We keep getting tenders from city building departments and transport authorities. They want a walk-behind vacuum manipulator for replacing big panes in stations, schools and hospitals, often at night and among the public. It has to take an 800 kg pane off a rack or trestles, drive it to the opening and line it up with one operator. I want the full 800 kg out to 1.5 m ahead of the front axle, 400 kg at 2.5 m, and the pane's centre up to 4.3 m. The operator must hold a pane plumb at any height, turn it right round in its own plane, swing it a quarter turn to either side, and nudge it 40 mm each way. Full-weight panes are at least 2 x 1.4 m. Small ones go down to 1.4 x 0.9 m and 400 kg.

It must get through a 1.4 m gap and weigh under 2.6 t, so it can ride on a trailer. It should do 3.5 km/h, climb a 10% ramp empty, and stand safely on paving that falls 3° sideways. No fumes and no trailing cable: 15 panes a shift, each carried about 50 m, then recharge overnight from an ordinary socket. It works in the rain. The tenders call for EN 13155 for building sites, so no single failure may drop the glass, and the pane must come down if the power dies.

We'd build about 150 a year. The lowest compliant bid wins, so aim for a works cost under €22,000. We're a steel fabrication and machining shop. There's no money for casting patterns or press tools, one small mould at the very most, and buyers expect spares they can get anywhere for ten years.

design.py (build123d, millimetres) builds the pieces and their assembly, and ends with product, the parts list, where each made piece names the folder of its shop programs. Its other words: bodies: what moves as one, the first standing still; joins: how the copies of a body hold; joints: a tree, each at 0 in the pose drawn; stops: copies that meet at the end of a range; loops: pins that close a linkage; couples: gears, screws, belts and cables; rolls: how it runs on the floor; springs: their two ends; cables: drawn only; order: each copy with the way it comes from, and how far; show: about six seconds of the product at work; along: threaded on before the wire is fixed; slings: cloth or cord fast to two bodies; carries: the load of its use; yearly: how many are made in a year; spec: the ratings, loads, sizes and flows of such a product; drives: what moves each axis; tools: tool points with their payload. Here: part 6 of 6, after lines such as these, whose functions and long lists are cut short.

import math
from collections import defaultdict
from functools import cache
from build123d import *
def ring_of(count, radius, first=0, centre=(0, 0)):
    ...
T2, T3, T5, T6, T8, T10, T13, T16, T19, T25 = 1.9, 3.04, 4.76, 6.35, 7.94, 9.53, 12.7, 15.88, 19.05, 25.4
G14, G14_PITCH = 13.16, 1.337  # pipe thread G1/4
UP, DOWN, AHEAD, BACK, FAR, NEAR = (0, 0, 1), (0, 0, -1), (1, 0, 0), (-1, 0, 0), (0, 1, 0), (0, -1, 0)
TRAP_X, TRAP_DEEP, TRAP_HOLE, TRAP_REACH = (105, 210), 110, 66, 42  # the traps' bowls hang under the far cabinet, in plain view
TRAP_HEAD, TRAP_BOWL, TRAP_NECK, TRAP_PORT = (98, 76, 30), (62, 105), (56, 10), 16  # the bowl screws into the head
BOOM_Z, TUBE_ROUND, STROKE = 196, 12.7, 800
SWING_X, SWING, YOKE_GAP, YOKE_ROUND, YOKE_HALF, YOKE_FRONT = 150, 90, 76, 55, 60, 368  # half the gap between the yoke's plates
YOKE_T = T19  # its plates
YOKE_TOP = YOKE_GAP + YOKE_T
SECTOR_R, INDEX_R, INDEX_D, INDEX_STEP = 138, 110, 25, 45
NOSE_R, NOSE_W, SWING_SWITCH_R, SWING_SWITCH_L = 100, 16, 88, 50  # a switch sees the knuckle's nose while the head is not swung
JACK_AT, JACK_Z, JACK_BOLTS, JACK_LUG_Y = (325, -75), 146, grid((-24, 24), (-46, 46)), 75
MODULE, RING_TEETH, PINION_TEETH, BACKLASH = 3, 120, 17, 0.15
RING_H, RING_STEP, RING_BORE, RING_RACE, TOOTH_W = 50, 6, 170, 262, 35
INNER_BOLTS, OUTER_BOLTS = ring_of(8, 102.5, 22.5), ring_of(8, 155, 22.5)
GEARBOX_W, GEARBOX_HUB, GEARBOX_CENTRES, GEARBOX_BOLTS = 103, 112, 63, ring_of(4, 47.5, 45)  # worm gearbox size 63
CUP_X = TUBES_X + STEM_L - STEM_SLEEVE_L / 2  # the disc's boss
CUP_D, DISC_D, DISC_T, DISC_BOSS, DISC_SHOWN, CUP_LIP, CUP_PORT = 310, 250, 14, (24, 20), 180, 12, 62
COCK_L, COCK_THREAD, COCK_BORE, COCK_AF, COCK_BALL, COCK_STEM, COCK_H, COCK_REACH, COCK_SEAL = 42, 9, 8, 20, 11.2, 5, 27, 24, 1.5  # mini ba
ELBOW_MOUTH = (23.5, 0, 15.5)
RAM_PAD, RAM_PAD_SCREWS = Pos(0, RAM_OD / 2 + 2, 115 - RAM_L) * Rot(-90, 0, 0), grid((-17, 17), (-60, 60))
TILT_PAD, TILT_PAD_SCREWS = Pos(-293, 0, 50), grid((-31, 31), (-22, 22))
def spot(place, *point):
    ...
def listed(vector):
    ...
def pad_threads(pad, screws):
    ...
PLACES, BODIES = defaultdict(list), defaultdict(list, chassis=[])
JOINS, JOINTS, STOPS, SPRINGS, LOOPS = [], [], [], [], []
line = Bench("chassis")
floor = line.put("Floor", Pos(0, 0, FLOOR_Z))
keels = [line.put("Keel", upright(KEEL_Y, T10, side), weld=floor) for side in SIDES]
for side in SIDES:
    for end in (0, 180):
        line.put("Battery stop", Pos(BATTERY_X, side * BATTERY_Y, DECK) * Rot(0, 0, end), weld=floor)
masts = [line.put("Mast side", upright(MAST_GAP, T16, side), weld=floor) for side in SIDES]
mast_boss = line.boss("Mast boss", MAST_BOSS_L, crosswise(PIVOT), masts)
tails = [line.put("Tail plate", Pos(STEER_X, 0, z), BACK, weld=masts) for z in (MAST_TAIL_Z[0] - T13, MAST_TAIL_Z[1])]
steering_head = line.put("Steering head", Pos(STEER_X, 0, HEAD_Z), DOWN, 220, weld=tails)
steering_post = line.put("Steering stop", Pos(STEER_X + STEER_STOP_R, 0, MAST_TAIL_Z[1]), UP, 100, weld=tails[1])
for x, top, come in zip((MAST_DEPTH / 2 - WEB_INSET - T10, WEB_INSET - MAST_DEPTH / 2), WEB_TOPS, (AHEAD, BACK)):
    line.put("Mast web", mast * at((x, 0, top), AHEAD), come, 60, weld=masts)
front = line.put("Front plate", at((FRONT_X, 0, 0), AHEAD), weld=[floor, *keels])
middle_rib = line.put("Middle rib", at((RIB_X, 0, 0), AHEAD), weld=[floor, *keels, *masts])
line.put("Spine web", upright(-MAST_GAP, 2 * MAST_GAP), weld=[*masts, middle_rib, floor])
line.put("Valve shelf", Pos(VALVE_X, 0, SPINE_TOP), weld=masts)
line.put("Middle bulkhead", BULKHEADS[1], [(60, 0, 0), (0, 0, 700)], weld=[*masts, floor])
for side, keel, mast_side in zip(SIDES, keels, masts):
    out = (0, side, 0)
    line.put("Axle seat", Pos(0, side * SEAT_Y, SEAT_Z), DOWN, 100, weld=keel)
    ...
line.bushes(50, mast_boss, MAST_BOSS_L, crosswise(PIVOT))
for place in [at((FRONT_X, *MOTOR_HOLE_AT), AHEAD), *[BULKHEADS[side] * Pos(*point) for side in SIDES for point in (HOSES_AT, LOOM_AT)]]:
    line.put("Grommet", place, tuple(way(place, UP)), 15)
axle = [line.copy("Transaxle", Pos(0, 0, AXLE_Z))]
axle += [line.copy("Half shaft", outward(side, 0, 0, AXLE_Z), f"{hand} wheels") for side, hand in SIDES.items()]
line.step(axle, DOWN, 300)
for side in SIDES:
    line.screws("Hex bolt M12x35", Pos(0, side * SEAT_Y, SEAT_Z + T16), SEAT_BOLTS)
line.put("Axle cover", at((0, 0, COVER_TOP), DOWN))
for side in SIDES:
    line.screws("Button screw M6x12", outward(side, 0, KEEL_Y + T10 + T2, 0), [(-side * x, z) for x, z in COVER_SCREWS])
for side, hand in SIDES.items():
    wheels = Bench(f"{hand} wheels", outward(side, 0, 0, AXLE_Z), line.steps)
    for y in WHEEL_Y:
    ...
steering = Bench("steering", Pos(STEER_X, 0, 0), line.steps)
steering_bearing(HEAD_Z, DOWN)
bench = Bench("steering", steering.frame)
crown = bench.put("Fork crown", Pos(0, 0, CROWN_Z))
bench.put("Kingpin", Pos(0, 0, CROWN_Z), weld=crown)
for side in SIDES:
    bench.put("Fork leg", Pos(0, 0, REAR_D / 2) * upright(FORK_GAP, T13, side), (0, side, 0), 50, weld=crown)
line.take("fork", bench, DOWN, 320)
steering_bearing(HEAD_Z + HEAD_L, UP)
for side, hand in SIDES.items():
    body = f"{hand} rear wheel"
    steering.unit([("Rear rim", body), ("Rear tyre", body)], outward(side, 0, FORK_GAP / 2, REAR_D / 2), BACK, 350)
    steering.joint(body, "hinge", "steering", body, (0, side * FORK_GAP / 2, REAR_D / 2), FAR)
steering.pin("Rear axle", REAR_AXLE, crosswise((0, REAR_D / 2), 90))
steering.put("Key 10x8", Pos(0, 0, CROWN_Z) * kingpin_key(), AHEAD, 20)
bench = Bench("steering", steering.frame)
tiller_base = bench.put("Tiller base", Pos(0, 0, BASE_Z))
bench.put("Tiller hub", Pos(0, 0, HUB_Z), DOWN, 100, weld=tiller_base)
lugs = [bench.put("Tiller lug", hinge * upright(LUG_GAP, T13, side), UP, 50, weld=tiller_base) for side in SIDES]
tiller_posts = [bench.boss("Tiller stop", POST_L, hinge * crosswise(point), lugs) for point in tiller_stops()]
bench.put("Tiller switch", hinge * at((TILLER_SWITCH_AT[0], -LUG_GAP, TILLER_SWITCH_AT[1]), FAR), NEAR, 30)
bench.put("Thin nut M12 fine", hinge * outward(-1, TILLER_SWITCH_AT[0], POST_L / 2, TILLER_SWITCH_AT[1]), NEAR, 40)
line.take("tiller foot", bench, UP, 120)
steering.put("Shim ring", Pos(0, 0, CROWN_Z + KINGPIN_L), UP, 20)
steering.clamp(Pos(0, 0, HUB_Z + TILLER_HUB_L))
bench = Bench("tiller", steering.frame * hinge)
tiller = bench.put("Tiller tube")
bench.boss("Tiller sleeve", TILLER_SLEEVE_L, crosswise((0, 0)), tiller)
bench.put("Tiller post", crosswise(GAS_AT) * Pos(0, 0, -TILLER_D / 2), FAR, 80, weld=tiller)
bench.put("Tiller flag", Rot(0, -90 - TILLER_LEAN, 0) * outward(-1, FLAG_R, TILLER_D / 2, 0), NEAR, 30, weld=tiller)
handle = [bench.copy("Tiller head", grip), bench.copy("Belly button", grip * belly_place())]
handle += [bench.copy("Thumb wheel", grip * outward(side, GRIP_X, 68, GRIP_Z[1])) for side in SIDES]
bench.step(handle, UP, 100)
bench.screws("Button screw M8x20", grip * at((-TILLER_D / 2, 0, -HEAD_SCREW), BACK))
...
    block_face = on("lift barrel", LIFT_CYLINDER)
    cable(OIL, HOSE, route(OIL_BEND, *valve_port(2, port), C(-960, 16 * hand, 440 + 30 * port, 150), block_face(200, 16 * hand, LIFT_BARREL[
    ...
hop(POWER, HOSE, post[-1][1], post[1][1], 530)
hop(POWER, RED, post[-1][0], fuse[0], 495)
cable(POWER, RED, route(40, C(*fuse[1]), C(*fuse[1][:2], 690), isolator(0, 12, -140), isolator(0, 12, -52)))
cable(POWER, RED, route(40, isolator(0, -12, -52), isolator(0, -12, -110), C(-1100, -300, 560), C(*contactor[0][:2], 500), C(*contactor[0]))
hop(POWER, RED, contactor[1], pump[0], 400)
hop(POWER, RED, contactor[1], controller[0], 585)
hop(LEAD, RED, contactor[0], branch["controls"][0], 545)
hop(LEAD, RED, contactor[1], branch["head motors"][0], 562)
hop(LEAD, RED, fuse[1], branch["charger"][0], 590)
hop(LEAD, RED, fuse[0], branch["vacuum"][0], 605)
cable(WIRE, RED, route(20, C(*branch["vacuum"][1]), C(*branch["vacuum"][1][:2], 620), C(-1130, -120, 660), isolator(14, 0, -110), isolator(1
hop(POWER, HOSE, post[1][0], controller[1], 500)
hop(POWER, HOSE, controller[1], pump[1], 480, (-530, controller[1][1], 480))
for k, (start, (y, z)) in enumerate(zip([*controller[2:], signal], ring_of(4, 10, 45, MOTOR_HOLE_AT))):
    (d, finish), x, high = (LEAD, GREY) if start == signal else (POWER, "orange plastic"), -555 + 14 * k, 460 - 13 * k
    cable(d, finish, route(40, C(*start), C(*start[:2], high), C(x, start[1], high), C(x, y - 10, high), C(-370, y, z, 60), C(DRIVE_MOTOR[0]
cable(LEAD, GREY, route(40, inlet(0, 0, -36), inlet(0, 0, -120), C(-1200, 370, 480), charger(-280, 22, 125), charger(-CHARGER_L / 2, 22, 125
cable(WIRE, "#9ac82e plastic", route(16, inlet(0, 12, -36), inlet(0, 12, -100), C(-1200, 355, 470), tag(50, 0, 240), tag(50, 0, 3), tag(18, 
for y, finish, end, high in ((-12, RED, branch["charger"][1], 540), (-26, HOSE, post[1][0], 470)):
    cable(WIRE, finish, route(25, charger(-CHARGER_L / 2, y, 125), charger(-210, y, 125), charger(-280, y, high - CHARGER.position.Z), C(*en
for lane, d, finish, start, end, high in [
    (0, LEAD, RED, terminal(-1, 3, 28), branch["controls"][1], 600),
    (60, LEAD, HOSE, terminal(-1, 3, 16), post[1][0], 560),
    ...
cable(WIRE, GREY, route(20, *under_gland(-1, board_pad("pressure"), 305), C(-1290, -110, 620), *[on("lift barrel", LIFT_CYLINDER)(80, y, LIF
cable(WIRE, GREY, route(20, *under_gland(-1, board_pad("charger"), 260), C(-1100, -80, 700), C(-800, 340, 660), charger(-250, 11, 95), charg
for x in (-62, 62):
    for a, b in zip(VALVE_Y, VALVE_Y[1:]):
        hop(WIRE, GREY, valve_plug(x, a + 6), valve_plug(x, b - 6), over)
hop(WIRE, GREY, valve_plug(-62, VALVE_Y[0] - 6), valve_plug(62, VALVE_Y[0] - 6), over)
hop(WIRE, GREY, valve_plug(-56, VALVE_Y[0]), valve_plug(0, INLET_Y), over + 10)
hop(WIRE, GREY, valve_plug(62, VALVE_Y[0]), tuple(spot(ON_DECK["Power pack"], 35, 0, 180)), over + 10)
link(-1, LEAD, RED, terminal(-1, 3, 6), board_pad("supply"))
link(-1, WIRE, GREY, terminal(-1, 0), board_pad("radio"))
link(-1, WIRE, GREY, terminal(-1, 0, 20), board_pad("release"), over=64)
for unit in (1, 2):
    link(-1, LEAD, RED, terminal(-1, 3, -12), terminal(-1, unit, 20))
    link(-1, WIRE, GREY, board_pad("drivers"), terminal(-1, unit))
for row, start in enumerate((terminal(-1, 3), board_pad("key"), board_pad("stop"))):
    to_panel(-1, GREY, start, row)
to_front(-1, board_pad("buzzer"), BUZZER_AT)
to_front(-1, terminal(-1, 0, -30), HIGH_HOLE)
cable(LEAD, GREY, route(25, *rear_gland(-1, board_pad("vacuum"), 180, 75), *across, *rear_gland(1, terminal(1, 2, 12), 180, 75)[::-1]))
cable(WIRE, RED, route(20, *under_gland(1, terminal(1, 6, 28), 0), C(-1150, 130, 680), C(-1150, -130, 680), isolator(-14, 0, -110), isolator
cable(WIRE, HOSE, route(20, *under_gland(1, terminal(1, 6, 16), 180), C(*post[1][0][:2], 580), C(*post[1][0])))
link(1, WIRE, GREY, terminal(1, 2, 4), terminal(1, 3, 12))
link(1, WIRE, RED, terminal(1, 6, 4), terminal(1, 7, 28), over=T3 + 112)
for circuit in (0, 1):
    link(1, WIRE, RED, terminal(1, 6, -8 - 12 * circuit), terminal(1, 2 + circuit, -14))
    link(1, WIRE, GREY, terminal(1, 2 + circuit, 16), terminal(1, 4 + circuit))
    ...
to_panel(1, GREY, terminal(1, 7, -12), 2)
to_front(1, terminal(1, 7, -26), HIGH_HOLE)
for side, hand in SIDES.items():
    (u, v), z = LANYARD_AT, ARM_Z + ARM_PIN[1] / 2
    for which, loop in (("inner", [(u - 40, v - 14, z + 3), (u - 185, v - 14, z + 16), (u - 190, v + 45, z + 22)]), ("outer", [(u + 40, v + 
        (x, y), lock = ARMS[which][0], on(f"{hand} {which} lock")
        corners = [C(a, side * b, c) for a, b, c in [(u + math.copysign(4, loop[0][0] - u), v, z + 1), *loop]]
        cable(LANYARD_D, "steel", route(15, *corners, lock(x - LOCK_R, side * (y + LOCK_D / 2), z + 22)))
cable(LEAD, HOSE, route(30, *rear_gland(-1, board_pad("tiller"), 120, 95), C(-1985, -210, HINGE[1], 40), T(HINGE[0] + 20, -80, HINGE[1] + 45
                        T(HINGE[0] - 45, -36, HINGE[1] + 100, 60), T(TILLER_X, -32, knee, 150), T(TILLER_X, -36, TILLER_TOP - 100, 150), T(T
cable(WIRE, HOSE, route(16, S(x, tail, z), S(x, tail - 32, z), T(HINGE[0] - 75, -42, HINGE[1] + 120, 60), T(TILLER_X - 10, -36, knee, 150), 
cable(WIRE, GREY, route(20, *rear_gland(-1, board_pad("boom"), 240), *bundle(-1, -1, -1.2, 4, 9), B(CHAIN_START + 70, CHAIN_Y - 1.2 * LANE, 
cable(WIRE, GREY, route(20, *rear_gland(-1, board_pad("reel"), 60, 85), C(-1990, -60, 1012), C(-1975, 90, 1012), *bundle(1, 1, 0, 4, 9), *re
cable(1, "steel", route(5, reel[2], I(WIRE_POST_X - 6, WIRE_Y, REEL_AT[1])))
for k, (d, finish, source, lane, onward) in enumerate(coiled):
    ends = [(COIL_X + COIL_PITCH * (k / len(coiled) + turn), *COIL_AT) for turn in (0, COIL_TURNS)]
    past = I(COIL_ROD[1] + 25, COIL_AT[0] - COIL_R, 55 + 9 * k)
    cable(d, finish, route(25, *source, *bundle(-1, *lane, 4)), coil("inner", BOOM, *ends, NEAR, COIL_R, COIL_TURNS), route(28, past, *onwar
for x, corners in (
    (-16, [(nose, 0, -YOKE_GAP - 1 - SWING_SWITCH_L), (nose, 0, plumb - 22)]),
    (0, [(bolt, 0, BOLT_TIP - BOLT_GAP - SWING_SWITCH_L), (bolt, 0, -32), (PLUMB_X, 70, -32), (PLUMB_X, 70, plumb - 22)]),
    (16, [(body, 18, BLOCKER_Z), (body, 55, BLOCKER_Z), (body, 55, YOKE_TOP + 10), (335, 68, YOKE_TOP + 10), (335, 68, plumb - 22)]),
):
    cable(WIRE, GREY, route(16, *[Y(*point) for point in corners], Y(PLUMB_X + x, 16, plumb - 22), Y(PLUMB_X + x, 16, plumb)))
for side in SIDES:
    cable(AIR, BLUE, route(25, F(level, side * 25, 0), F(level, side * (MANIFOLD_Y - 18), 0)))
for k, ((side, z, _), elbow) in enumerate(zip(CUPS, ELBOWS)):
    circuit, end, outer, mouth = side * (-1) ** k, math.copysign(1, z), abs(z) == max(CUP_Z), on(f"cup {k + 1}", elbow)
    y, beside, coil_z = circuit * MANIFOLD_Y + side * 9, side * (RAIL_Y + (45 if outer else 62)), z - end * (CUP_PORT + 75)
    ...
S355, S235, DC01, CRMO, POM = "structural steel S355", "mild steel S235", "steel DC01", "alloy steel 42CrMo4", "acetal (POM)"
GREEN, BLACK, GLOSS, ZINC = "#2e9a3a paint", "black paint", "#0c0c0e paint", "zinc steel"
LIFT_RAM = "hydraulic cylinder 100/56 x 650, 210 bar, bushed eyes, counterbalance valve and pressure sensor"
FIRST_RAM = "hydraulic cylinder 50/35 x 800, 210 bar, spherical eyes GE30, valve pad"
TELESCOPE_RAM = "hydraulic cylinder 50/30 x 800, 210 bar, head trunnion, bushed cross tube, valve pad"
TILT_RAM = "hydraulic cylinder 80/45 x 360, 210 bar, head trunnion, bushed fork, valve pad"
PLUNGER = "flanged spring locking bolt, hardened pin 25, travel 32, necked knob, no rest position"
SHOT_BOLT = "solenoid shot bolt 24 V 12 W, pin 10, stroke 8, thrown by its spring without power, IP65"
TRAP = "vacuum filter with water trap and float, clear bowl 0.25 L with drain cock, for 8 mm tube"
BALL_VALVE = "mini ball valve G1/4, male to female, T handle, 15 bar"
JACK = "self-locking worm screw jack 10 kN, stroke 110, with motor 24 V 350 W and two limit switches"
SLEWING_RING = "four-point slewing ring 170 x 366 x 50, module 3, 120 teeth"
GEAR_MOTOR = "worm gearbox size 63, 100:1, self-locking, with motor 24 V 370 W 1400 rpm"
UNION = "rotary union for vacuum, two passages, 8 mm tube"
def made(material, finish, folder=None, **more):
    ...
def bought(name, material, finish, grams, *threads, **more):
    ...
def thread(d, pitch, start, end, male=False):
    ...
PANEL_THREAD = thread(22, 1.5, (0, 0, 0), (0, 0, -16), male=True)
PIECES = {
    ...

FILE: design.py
    "Water trap": bought(TRAP, "PA6-GF30", "black plastic", 170, thread(TRAP_NECK[0], 2, (0, 0, 0), (0, 0, TRAP_NECK[1] + 1)), *[thread(4, 0.7, (*p, 0), (*p, 10)) for p in ring_of(2, TRAP_REACH)]),
    "Trap bowl": bought(TRAP, "PC", "clear", 70, thread(TRAP_NECK[0], 2, (0, 0, TRAP_NECK[1]), (0, 0, 0), male=True)),
    "Vacuum pump": bought("diaphragm vacuum pump 24 V 60 W, 35 L/min, -85 kPa, on rubber feet", "aluminium", "blackened steel", 2100),
    "Stop button": bought("latching mushroom stop button for a 22 mm hole, two break contacts", "PA6", "red plastic", 56, PANEL_THREAD),
    "Key switch": bought("on-off key switch for a 22 mm hole", "PA6", "chrome", 56, PANEL_THREAD),
    "Battery meter": bought("panel battery meter 22 mm, 24 V", "PA6", "black plastic", 25, PANEL_THREAD),
    "Alarm lamp": bought("red LED alarm lamp 24 V 0.5 W for a 22 mm hole", "PC", "red plastic", 17, PANEL_THREAD),
    "Buzzer": bought("panel buzzer 22 mm, 24 V 1 W", "stainless steel 304", "stainless steel", 45, PANEL_THREAD),
    "Vacuum gauge": bought("vacuum gauge 63, -1 to 0 bar, with bulkhead stem M22", "stainless steel 304", "stainless steel", 140, PANEL_THREAD),
    "Panel nut": bought("panel nut M22 x 1.5", "PA6", "grey plastic", 3, thread(22, 1.5, (0, 0, 0), (0, 0, 5))),
    "Base tube": made(S355, GREEN),
    "Middle tube": made(S355, GLOSS),
    "Inner tube": made(S355, GLOSS),
    "Boom end": made(S355, GREEN),
    "Cheek": made(S355, GREEN),
    "Doubler": made(S355, GREEN),
    "Lift lug": made(S355, GREEN),
    "Lifting eye": made(S355, GREEN),
    "Base collar side": made(S355, GREEN),
    "Base collar top": made(S355, GREEN),
    "Middle collar": made(S355, GLOSS),
    "Middle collar side": made(S355, GLOSS),
    "Collar strap": made(S355, GREEN),
    "Mouth pad": made(POM, "white plastic"),
    "Side pad": made(POM, "white plastic"),
    "Tail pad": made(POM, "white plastic"),
    "Pad shim": made("galvanised steel DX51D", ZINC),
    "Side shim": made("galvanised steel DX51D", ZINC),
    "Boom switch": bought("inductive proximity switch 24 V, 4 mm range, in a metal block", "aluminium", "aluminium", 160),
    "Boom reel": bought("draw-wire sensor 2.5 m with inclinometer, 5 V, two analogue outputs", "aluminium", "blackened steel", 620),
    "Lift barrel": bought(LIFT_RAM, "steel", BLACK, 21000),
    "Lift rod": bought(LIFT_RAM, "steel C45", "chrome", 19000),

    "First telescope barrel": bought(FIRST_RAM, "steel", BLACK, 8200, *pad_threads(RAM_PAD, RAM_PAD_SCREWS)),
    "First telescope rod": bought(FIRST_RAM, "steel C45", "chrome", 7900),
    "Telescope barrel": bought(TELESCOPE_RAM, "steel", BLACK, 10400, *pad_threads(RAM_PAD, RAM_PAD_SCREWS)),
    "Telescope valve": bought("double counterbalance valve, flanged, 210 bar, with its transfer pipe", "steel", "zinc steel", 1900),
    "Telescope rod": bought(TELESCOPE_RAM, "steel C45", "chrome", 6900),
    "Cylinder saddle": made(S355, GREEN),
    "Cylinder ear": made(S355, GREEN),
    "Rod ear": made(S355, GLOSS),
    "Cylinder pin": made(CRMO, ZINC),
    "Wire post": made(S235, GLOSS),
    "Duct post": made(S235, GREEN),
    "Hose duct": made("galvanised steel DX51D", "#aab2bd paint"),
    "Chain shelf": made(S355, GLOSS),
    "Mast guide": made(S355, GREEN),
    "Cheek guide": made(S355, GREEN),
    "Coil rod": made(S235, ZINC),
    "Coil eye": made(S355, GLOSS),
    "Coil ear": made(S355, GLOSS),
    "Cable chain": bought("polyamide cable chain, 44 x 52 inside, R80, with end links", "PA6-GF30", "black plastic", 2600),
    "Tip plate": made(S355, GLOSS),
    "Tip web": made(S355, GLOSS),
    "Tip end": made(S355, GLOSS),
    "Tilt barrel": bought(TILT_RAM, "steel", BLACK, 12500, *pad_threads(TILT_PAD, TILT_PAD_SCREWS)),
    "Tilt valve": bought("double counterbalance valve, flanged, 210 bar, with two transfer pipes", "steel", "zinc steel", 2300),
    "Tilt rod": bought(TILT_RAM, "steel C45", "chrome", 8400),
    "Trunnion pin": made(CRMO, "blackened steel"),
    "Rocker": made(S355, GLOSS),
    "Rocker boss": made(S355, GLOSS),
    "Link": made(S355, GREEN),
    "Link boss": made(S355, GREEN),
    "Pivot pin": made(CRMO, ZINC),
    "Lift foot pin": made(CRMO, ZINC),
    "Lift top pin": made(CRMO, ZINC),
    "Wrist pin": made(CRMO, ZINC),
    "Rocker pin": made(CRMO, ZINC),
    "Knee pin": made(CRMO, ZINC),
    "Horn pin": made(CRMO, ZINC),
    "Knuckle side": made(S355, GREEN),
    "Wrist boss": made(S355, GREEN),
    "Swing boss": made(S355, GREEN),
    "Swing sector": made(S355, GREEN),
    "Knuckle floor": made(S355, GREEN),
    "Thrust washer": bought("bronze thrust washer 50 x 78 x 2", "phosphor bronze", "bronze", 49),
    "Yoke top": made(S355, GREEN),
    "Yoke bottom": made(S355, GREEN, threads=[thread(12, 1, (SWING_X + SWING_SWITCH_R, 0, 0), (SWING_X + SWING_SWITCH_R, 0, YOKE_T))]),
    "Yoke cheek": made(S355, GREEN),
    "Lock tab": made(S355, GREEN),
    "Switch tab": made(S355, GREEN, threads=[thread(12, 1, (SWING_X + INDEX_R, 0, 0), (SWING_X + INDEX_R, 0, T10))]),
    "Swing stop": made(S355, GREEN),
    "Blocker post": made(S355, GREEN),
    "Guide boss": made(S355, GREEN),
    "Swing pin": made(CRMO, ZINC),
    "Guide rod": made(CRMO, "chrome"),
    "Plunger body": bought(PLUNGER, "steel", "zinc steel", 640),
    "Plunger": bought(PLUNGER, CRMO, "black", 700),
    "Blocker body": bought(SHOT_BOLT, "steel", "zinc steel", 330),
    "Blocker pin": bought(SHOT_BOLT, "stainless steel 420", "stainless steel", 85),
    "Plumb switch": bought("two-axis tilt switch 24 V with four set limits, relay 2 A that closes within 2 degrees of plumb to each side and backward and 6 forward, with terminal room, IP67", "aluminium", "aluminium", 190),
    "Swing switch": bought("inductive proximity switch M12 x 1, 24 V, 4 mm range, flush", "brass", "nickel", 28, thread(12, 1, (0, 0, 0), (0, 0, -SWING_SWITCH_L), male=True)),
    "Jack gearbox": bought(JACK, "aluminium", "aluminium", 1500),
    "Jack motor": bought(JACK, "steel", BLACK, 2300),
    "Jack screw": bought(JACK, "steel C45", "steel", 620, thread(12, 1.75, (0, JACK_LUG_Y - JACK_AT[1], JACK_Z - YOKE_TOP), (0, JACK_LUG_Y - JACK_AT[1] - 24, JACK_Z - YOKE_TOP))),
    "Carriage plate": made(S355, GREEN),
    "Gear guard": made(DC01, GREEN),
    "Carriage ear": made(S355, GREEN),
    "Jack lug": made(S355, GREEN),
    "Slewing inner ring": bought(SLEWING_RING, CRMO, "steel", 10200, *[thread(12, 1.75, (*p, 0), (*p, 28)) for p in INNER_BOLTS]),
    "Slewing outer ring": bought(SLEWING_RING, CRMO, "steel", 14800, *[thread(12, 1.75, (*p, RING_H), (*p, RING_H - 28)) for p in OUTER_BOLTS]),
    "Worm gearbox": bought(GEAR_MOTOR, "aluminium", "#aab6c8 paint", 5400, *[thread(8, 1.25, (*p, 0), (*p, -16)) for p in GEARBOX_BOLTS]),
    "Rotation motor": bought(GEAR_MOTOR, "steel", BLACK, 5600),
    "Gearbox output": bought(GEAR_MOTOR, "steel", "steel", 1500),
    "Pinion shaft": made(CRMO, "blackened steel"),
    "Union housing": bought(UNION, "aluminium", "aluminium", 520),
    "Union rotor": bought(UNION, "stainless steel 304", "stainless steel", 950),
    "Frame plate": made(S355, GREEN),
    "Frame rail": made(S355, GREEN),
    "Frame tie": made(S355, GREEN),
    "Cup arm": made(S355, GREEN),
    "Strap eye": made(S355, GREEN),
    "Stem sleeve": made(S355, GREEN),
    "Tube plug": bought("ribbed plug for square tube 50.8 x 3", "HDPE", "black plastic", 15),
    "Cup disc": made("aluminium 6061-T6", "aluminium"),
    "Cup seal": made("rubber NBR", "#3d8be0 rubber"),
    "Cup spring": made("spring steel", "zinc steel"),
    "Cock body": bought(BALL_VALVE, "brass", "nickel", 62, *[thread(G14, G14_PITCH, (end * COCK_L / 2, 0, 0), (end * (COCK_L / 2 - COCK_THREAD), 0, 0), male=end < 0) for end in (-1, 1)]),
    "Cock handle": bought(BALL_VALVE, "aluminium", "red", 7),
    "Manifold": bought("vacuum manifold, one inlet and four outlets for 8 mm tube", "aluminium", "aluminium", 210),
    "Button screw M3x6": {"bought": "ISO7380 M3x6"},
    "Button screw M6x12": {"bought": "ISO7380 M6x12"},
    "Button screw M6x16": {"bought": "ISO7380 M6x16"},
    "Button screw M8x20": {"bought": "ISO7380 M8x20"},
    "Cap screw M4x10": {"bought": "ISO4762 M4x10"},
    "Cap screw M6x8": {"bought": "ISO4762 M6x8"},
    "Cap screw M6x10": {"bought": "ISO4762 M6x10"},
    "Cap screw M6x12": {"bought": "ISO4762 M6x12"},
    "Cap screw M6x16": {"bought": "ISO4762 M6x16"},
    "Cap screw M6x20": {"bought": "ISO4762 M6x20"},
    "Cap screw M6x35": {"bought": "ISO4762 M6x35"},
    "Cap screw M6x55": {"bought": "ISO4762 M6x55"},
    "Cap screw M8x12": {"bought": "ISO4762 M8x12"},
    "Cap screw M8x20": {"bought": "ISO4762 M8x20"},
    "Cap screw M8x25": {"bought": "ISO4762 M8x25"},
    "Cap screw M12x35": {"bought": "ISO4762 M12x35"},
    "Cap screw M12x40": {"bought": "ISO4762 M12x40"},
    "Countersunk screw M6x12": {"bought": "ISO10642 M6x12"},
    "Countersunk screw M6x16": {"bought": "ISO10642 M6x16"},
    "Countersunk screw M8x20": {"bought": "ISO10642 M8x20"},
    "Countersunk screw M8x30": {"bought": "ISO10642 M8x30"},
    "Hex bolt M6x22": {"bought": "ISO4017 M6x22"},
    "Hex bolt M6x25": {"bought": "ISO4017 M6x25"},
    "Hex bolt M8x20": {"bought": "ISO4017 M8x20"},
    "Hex bolt M10x16": {"bought": "ISO4017 M10x16"},
    "Hex bolt M12x35": {"bought": "ISO4017 M12x35"},
    "Hex bolt M12x40": {"bought": "ISO4017 M12x40"},
    "Hex bolt M16x35": {"bought": "ISO4017 M16x35"},
    "Hex bolt M16x120": {"bought": "ISO4017 M16x120"},
}
for name, piece in PIECES.items():
    if "folder" in piece:
        piece["folder"] = piece["folder"] or name.lower().replace(" ", "_")


def drive(joint, fixed, moving, rated, peak, speed, brake=True):
    """The axle has a spring brake and each cylinder a counterbalance valve; the two worms have none, and lock themselves; the blocker springs home."""
    return {"joint": joint, "by": [fixed, moving], "rated": rated, "peak": peak, "speed": speed, "brake": brake}


PAYLOAD = 800
CUP_FACE = listed(spot(HEAD, CUP_X + DISC_BOSS[1] + DISC_T + CUP_LIP, 0, 0))
product = {
    "name": "Glazing robot 800 kg",
    "yearly": 150,
    "pieces": PIECES,
    "bodies": dict(BODIES),
    "joins": JOINS,
    "joints": JOINTS,
    "stops": STOPS,
    "loops": LOOPS,
    "couples": [{"follows": "pinion", "drive": "rotation", "ratio": -RING_TEETH / PINION_TEETH, "between": ["Pinion shaft-1", "Slewing outer ring-1"]}],
    "springs": SPRINGS,
    "slings": [[chain, "boom", "middle"]],
    "rolls": {"along": list(AHEAD), "wheels": [["near drive", "Front tyre-1", "Front tyre-2"], ["far drive", "Front tyre-3", "Front tyre-4"], ["near rear wheel", "Rear tyre-1"], ["far rear wheel", "Rear tyre-2"]]},
    # Cylinders are rated at 180 bar and peak at the relief valve's 210. The lift is given with the boom level, where the load
    # asks most (53 kN m at -25 degrees, 47 at 60), the tilt at +30, where it has least to spare, the telescopes pushing
    "drives": [
        drive("near drive", "Transaxle-1", "Half shaft-1", 180, 425, 318),
        drive("far drive", "Transaxle-1", "Half shaft-2", 180, 425, 318),
        drive("lift", "Lift barrel-1", "Lift rod-1", 66000, 77000, 2.5),
        drive("telescope 1", "First telescope barrel-1", "First telescope rod-1", 35000, 41000, 40),
        drive("telescope 2", "Telescope barrel-1", "Telescope rod-1", 35000, 41000, 40),
        drive("tilt", "Tilt barrel-1", "Tilt rod-1", 6900, 8000, 5),
        drive("shift", "Jack gearbox-1", "Jack screw-1", 8000, 10000, 10, brake=False),
        drive("rotation", "Worm gearbox-1", "Gearbox output-1", 800, 1200, 12, brake=False),
        drive("blocker", "Blocker body-1", "Blocker pin-1", 8, 12, 100, brake=False),
    ],
    # At a friction of 0.5 the eight cups grip 16 kN at -60 kPa, where the alarm sounds, and 21 kN at -80: twice the rated load.
    # One circuit alone holds twice the load only up to 400 kg. For a heavier pane the four straps are the holding device of EN 13155:
    # each runs from an eye on the frame round one edge, and bears the whole pane (10 kN against 7.85) however the frame is turned.
    # For a small pane the cocks of the bare cups are shut, and the rating is 100 kg for each open cup: the four inner ones, two on each
    # circuit, take panes from 1210 x 800.
    # Load chart: 800 kg up to 1.7 m ahead of the axle, falling to 400 kg at 2.77 m, which is two thirds of what tips it.
    # The board works out reach and load from the reel's length and angle and the lift pressure, and the boom switch checks the reel;
    # at the limit only the moves that draw the load in are left.
    # The swing's bolt can be pulled only while its blocker is powered, through the plumb switch's contact: within 2 degrees of plumb sideways and
    # backward, where the load would run the head round, and 6 forward, where it hangs steady and where a swung pane leans as it twists the boom.
    # Until the second switch sees the bolt home again, lift, telescopes, tilt, shift and travel are barred.
    # While the head is swung, tilt and shift are barred and the boom stops at 15 degrees, where it stands on its wheels to a cross-slope of 11 degrees.
    "carries": [{"on": [f"Cup disc-{k + 1}" for k in range(len(CUPS))], "newtons": round(9.81 * PAYLOAD)}],
    "tools": [{"on": "Frame plate-1", "at": CUP_FACE, "payload_kg": PAYLOAD}],

    # Rails
    #   230 V: inlet, 16 A, three cores to the charger, which has its own fuse; the inlet's earth also goes to a screw of its own in the charger's shelf.
    #   24 V battery: two 12 V 150 Ah in series, 250 A fuse, isolator; 50 mm2 leads. The charger feeds it 18 A through a 30 A fuse.
    #   24 V drives: main contactor to the traction controller (115 A, 270 A peak) or the power pack (155 A, 215 A at the relief), never both at once.
    #   24 V head motors: behind the contactor, 50 A fuse, 10 mm2, to one bus of the near fuse block; 25 A to each motor driver.
    #   24 V controls: behind the isolator, 23 A fuse, to the other bus; from it to the board (10 A) and the battery meter.
    #   24 V vacuum: from the battery, ahead of the main fuse, by a 23 A fuse and the isolator's second pole to the far fuse block;
    #     5 A to each circuit, 2 A to the alarm, which sounds from its own battery when this rail fails.
    #   24 V sensors: from the controls' rail through a 1.1 A resettable fuse on the board, to tiller, boom switch and head.
    #   5 V logic: the board's converter, 0.1 A; it does not leave the board.
    #   5 V sensors: a second converter, 0.1 A, with a 0.2 A resettable fuse and a clamp, to throttle, reel and pressure sensor.
    # Drivers and inputs
    #   Traction motor, its brake and Hall sensors: traction controller; three phase leads and a signal lead through the front plate.
    #   Lift, telescopes and tilt: eight valve coils and the pump's solenoid, 1.25 A each, and the flow valve that inches them, 0.9 A,
    #     on board outputs; one loom to the valve bank. Without power, the hand pump and the valves' push pins bring the pane down.
    #   Shift and rotation motors: one reversing driver each; their leads run up the boom through duct, chain and coil.
    #     The shift's lead also carries the jack's limit switches.
    #   Swing switch, bolt-home switch and plumb switch: board inputs. Blocker, 0.5 A: a board output in series with the plumb switch. One lead up the boom.
    #   Vacuum: two circuits, each with a pump that the valve block's own switch runs and a bistable valve that the board pulses; one loom between the cabinets.
    #     Each release coil is fed through key, stop button and a release relay of its own in the receiver, so no single fault vents a circuit.
    #     The two switches on the cups' side of the traps go to the board and to the alarm, with its lamp and buzzer.
    #   Lift pressure sensor, boom reel and boom switch (load moment), tiller head with the tiller switch, radio receiver: board inputs, a lead each. Buzzer: board output.
    #   Handset: by radio to the receiver, whose aerial stands outside the cabinet.
    #   Key and stop button lie in series with the valve coils; the button's second contact, the handset's stop relay and the charger's
    #     inhibit contact also break the contactor's coil, so that every motor loses its supply but the vacuum does not.
    "cables": CABLES,
    "order": line.steps,
    "show": [
        {"move": {"lift": -44, "tilt": -17, "telescope 1": -STROKE, "telescope 2": -STROKE}, "seconds": 2},
        {"move": {"roll": 500}, "seconds": 1},
        {"move": {"lift": -14, "tilt": -47, "rotation": 90}, "seconds": 1.5},
        {"move": {"telescope 1": 0, "telescope 2": 0, "shift": 40}, "seconds": 1.5},
        {"move": {"lift": 0, "tilt": 0, "rotation": 0, "shift": 0, "roll": 0}, "seconds": 1.5},
    ],
    "spec": {
        "grams": 2050000,
        "volts": 24,
        "flows": [{"of": "air", "bar": 0.8, "in": listed(spot(ELBOWS[0] * CUP_ELBOW.inverse() * CUP_OUTLET, 0, 0, 2 - DISC_T)), "out": listed(spot(ELBOWS[0], ELBOW_MOUTH[0] - 2, 0, ELBOW_MOUTH[2])),
                   "open": {"cock 1": 0}, "shut": {"cock 1": 90}, "bore": 4}],
    },
}
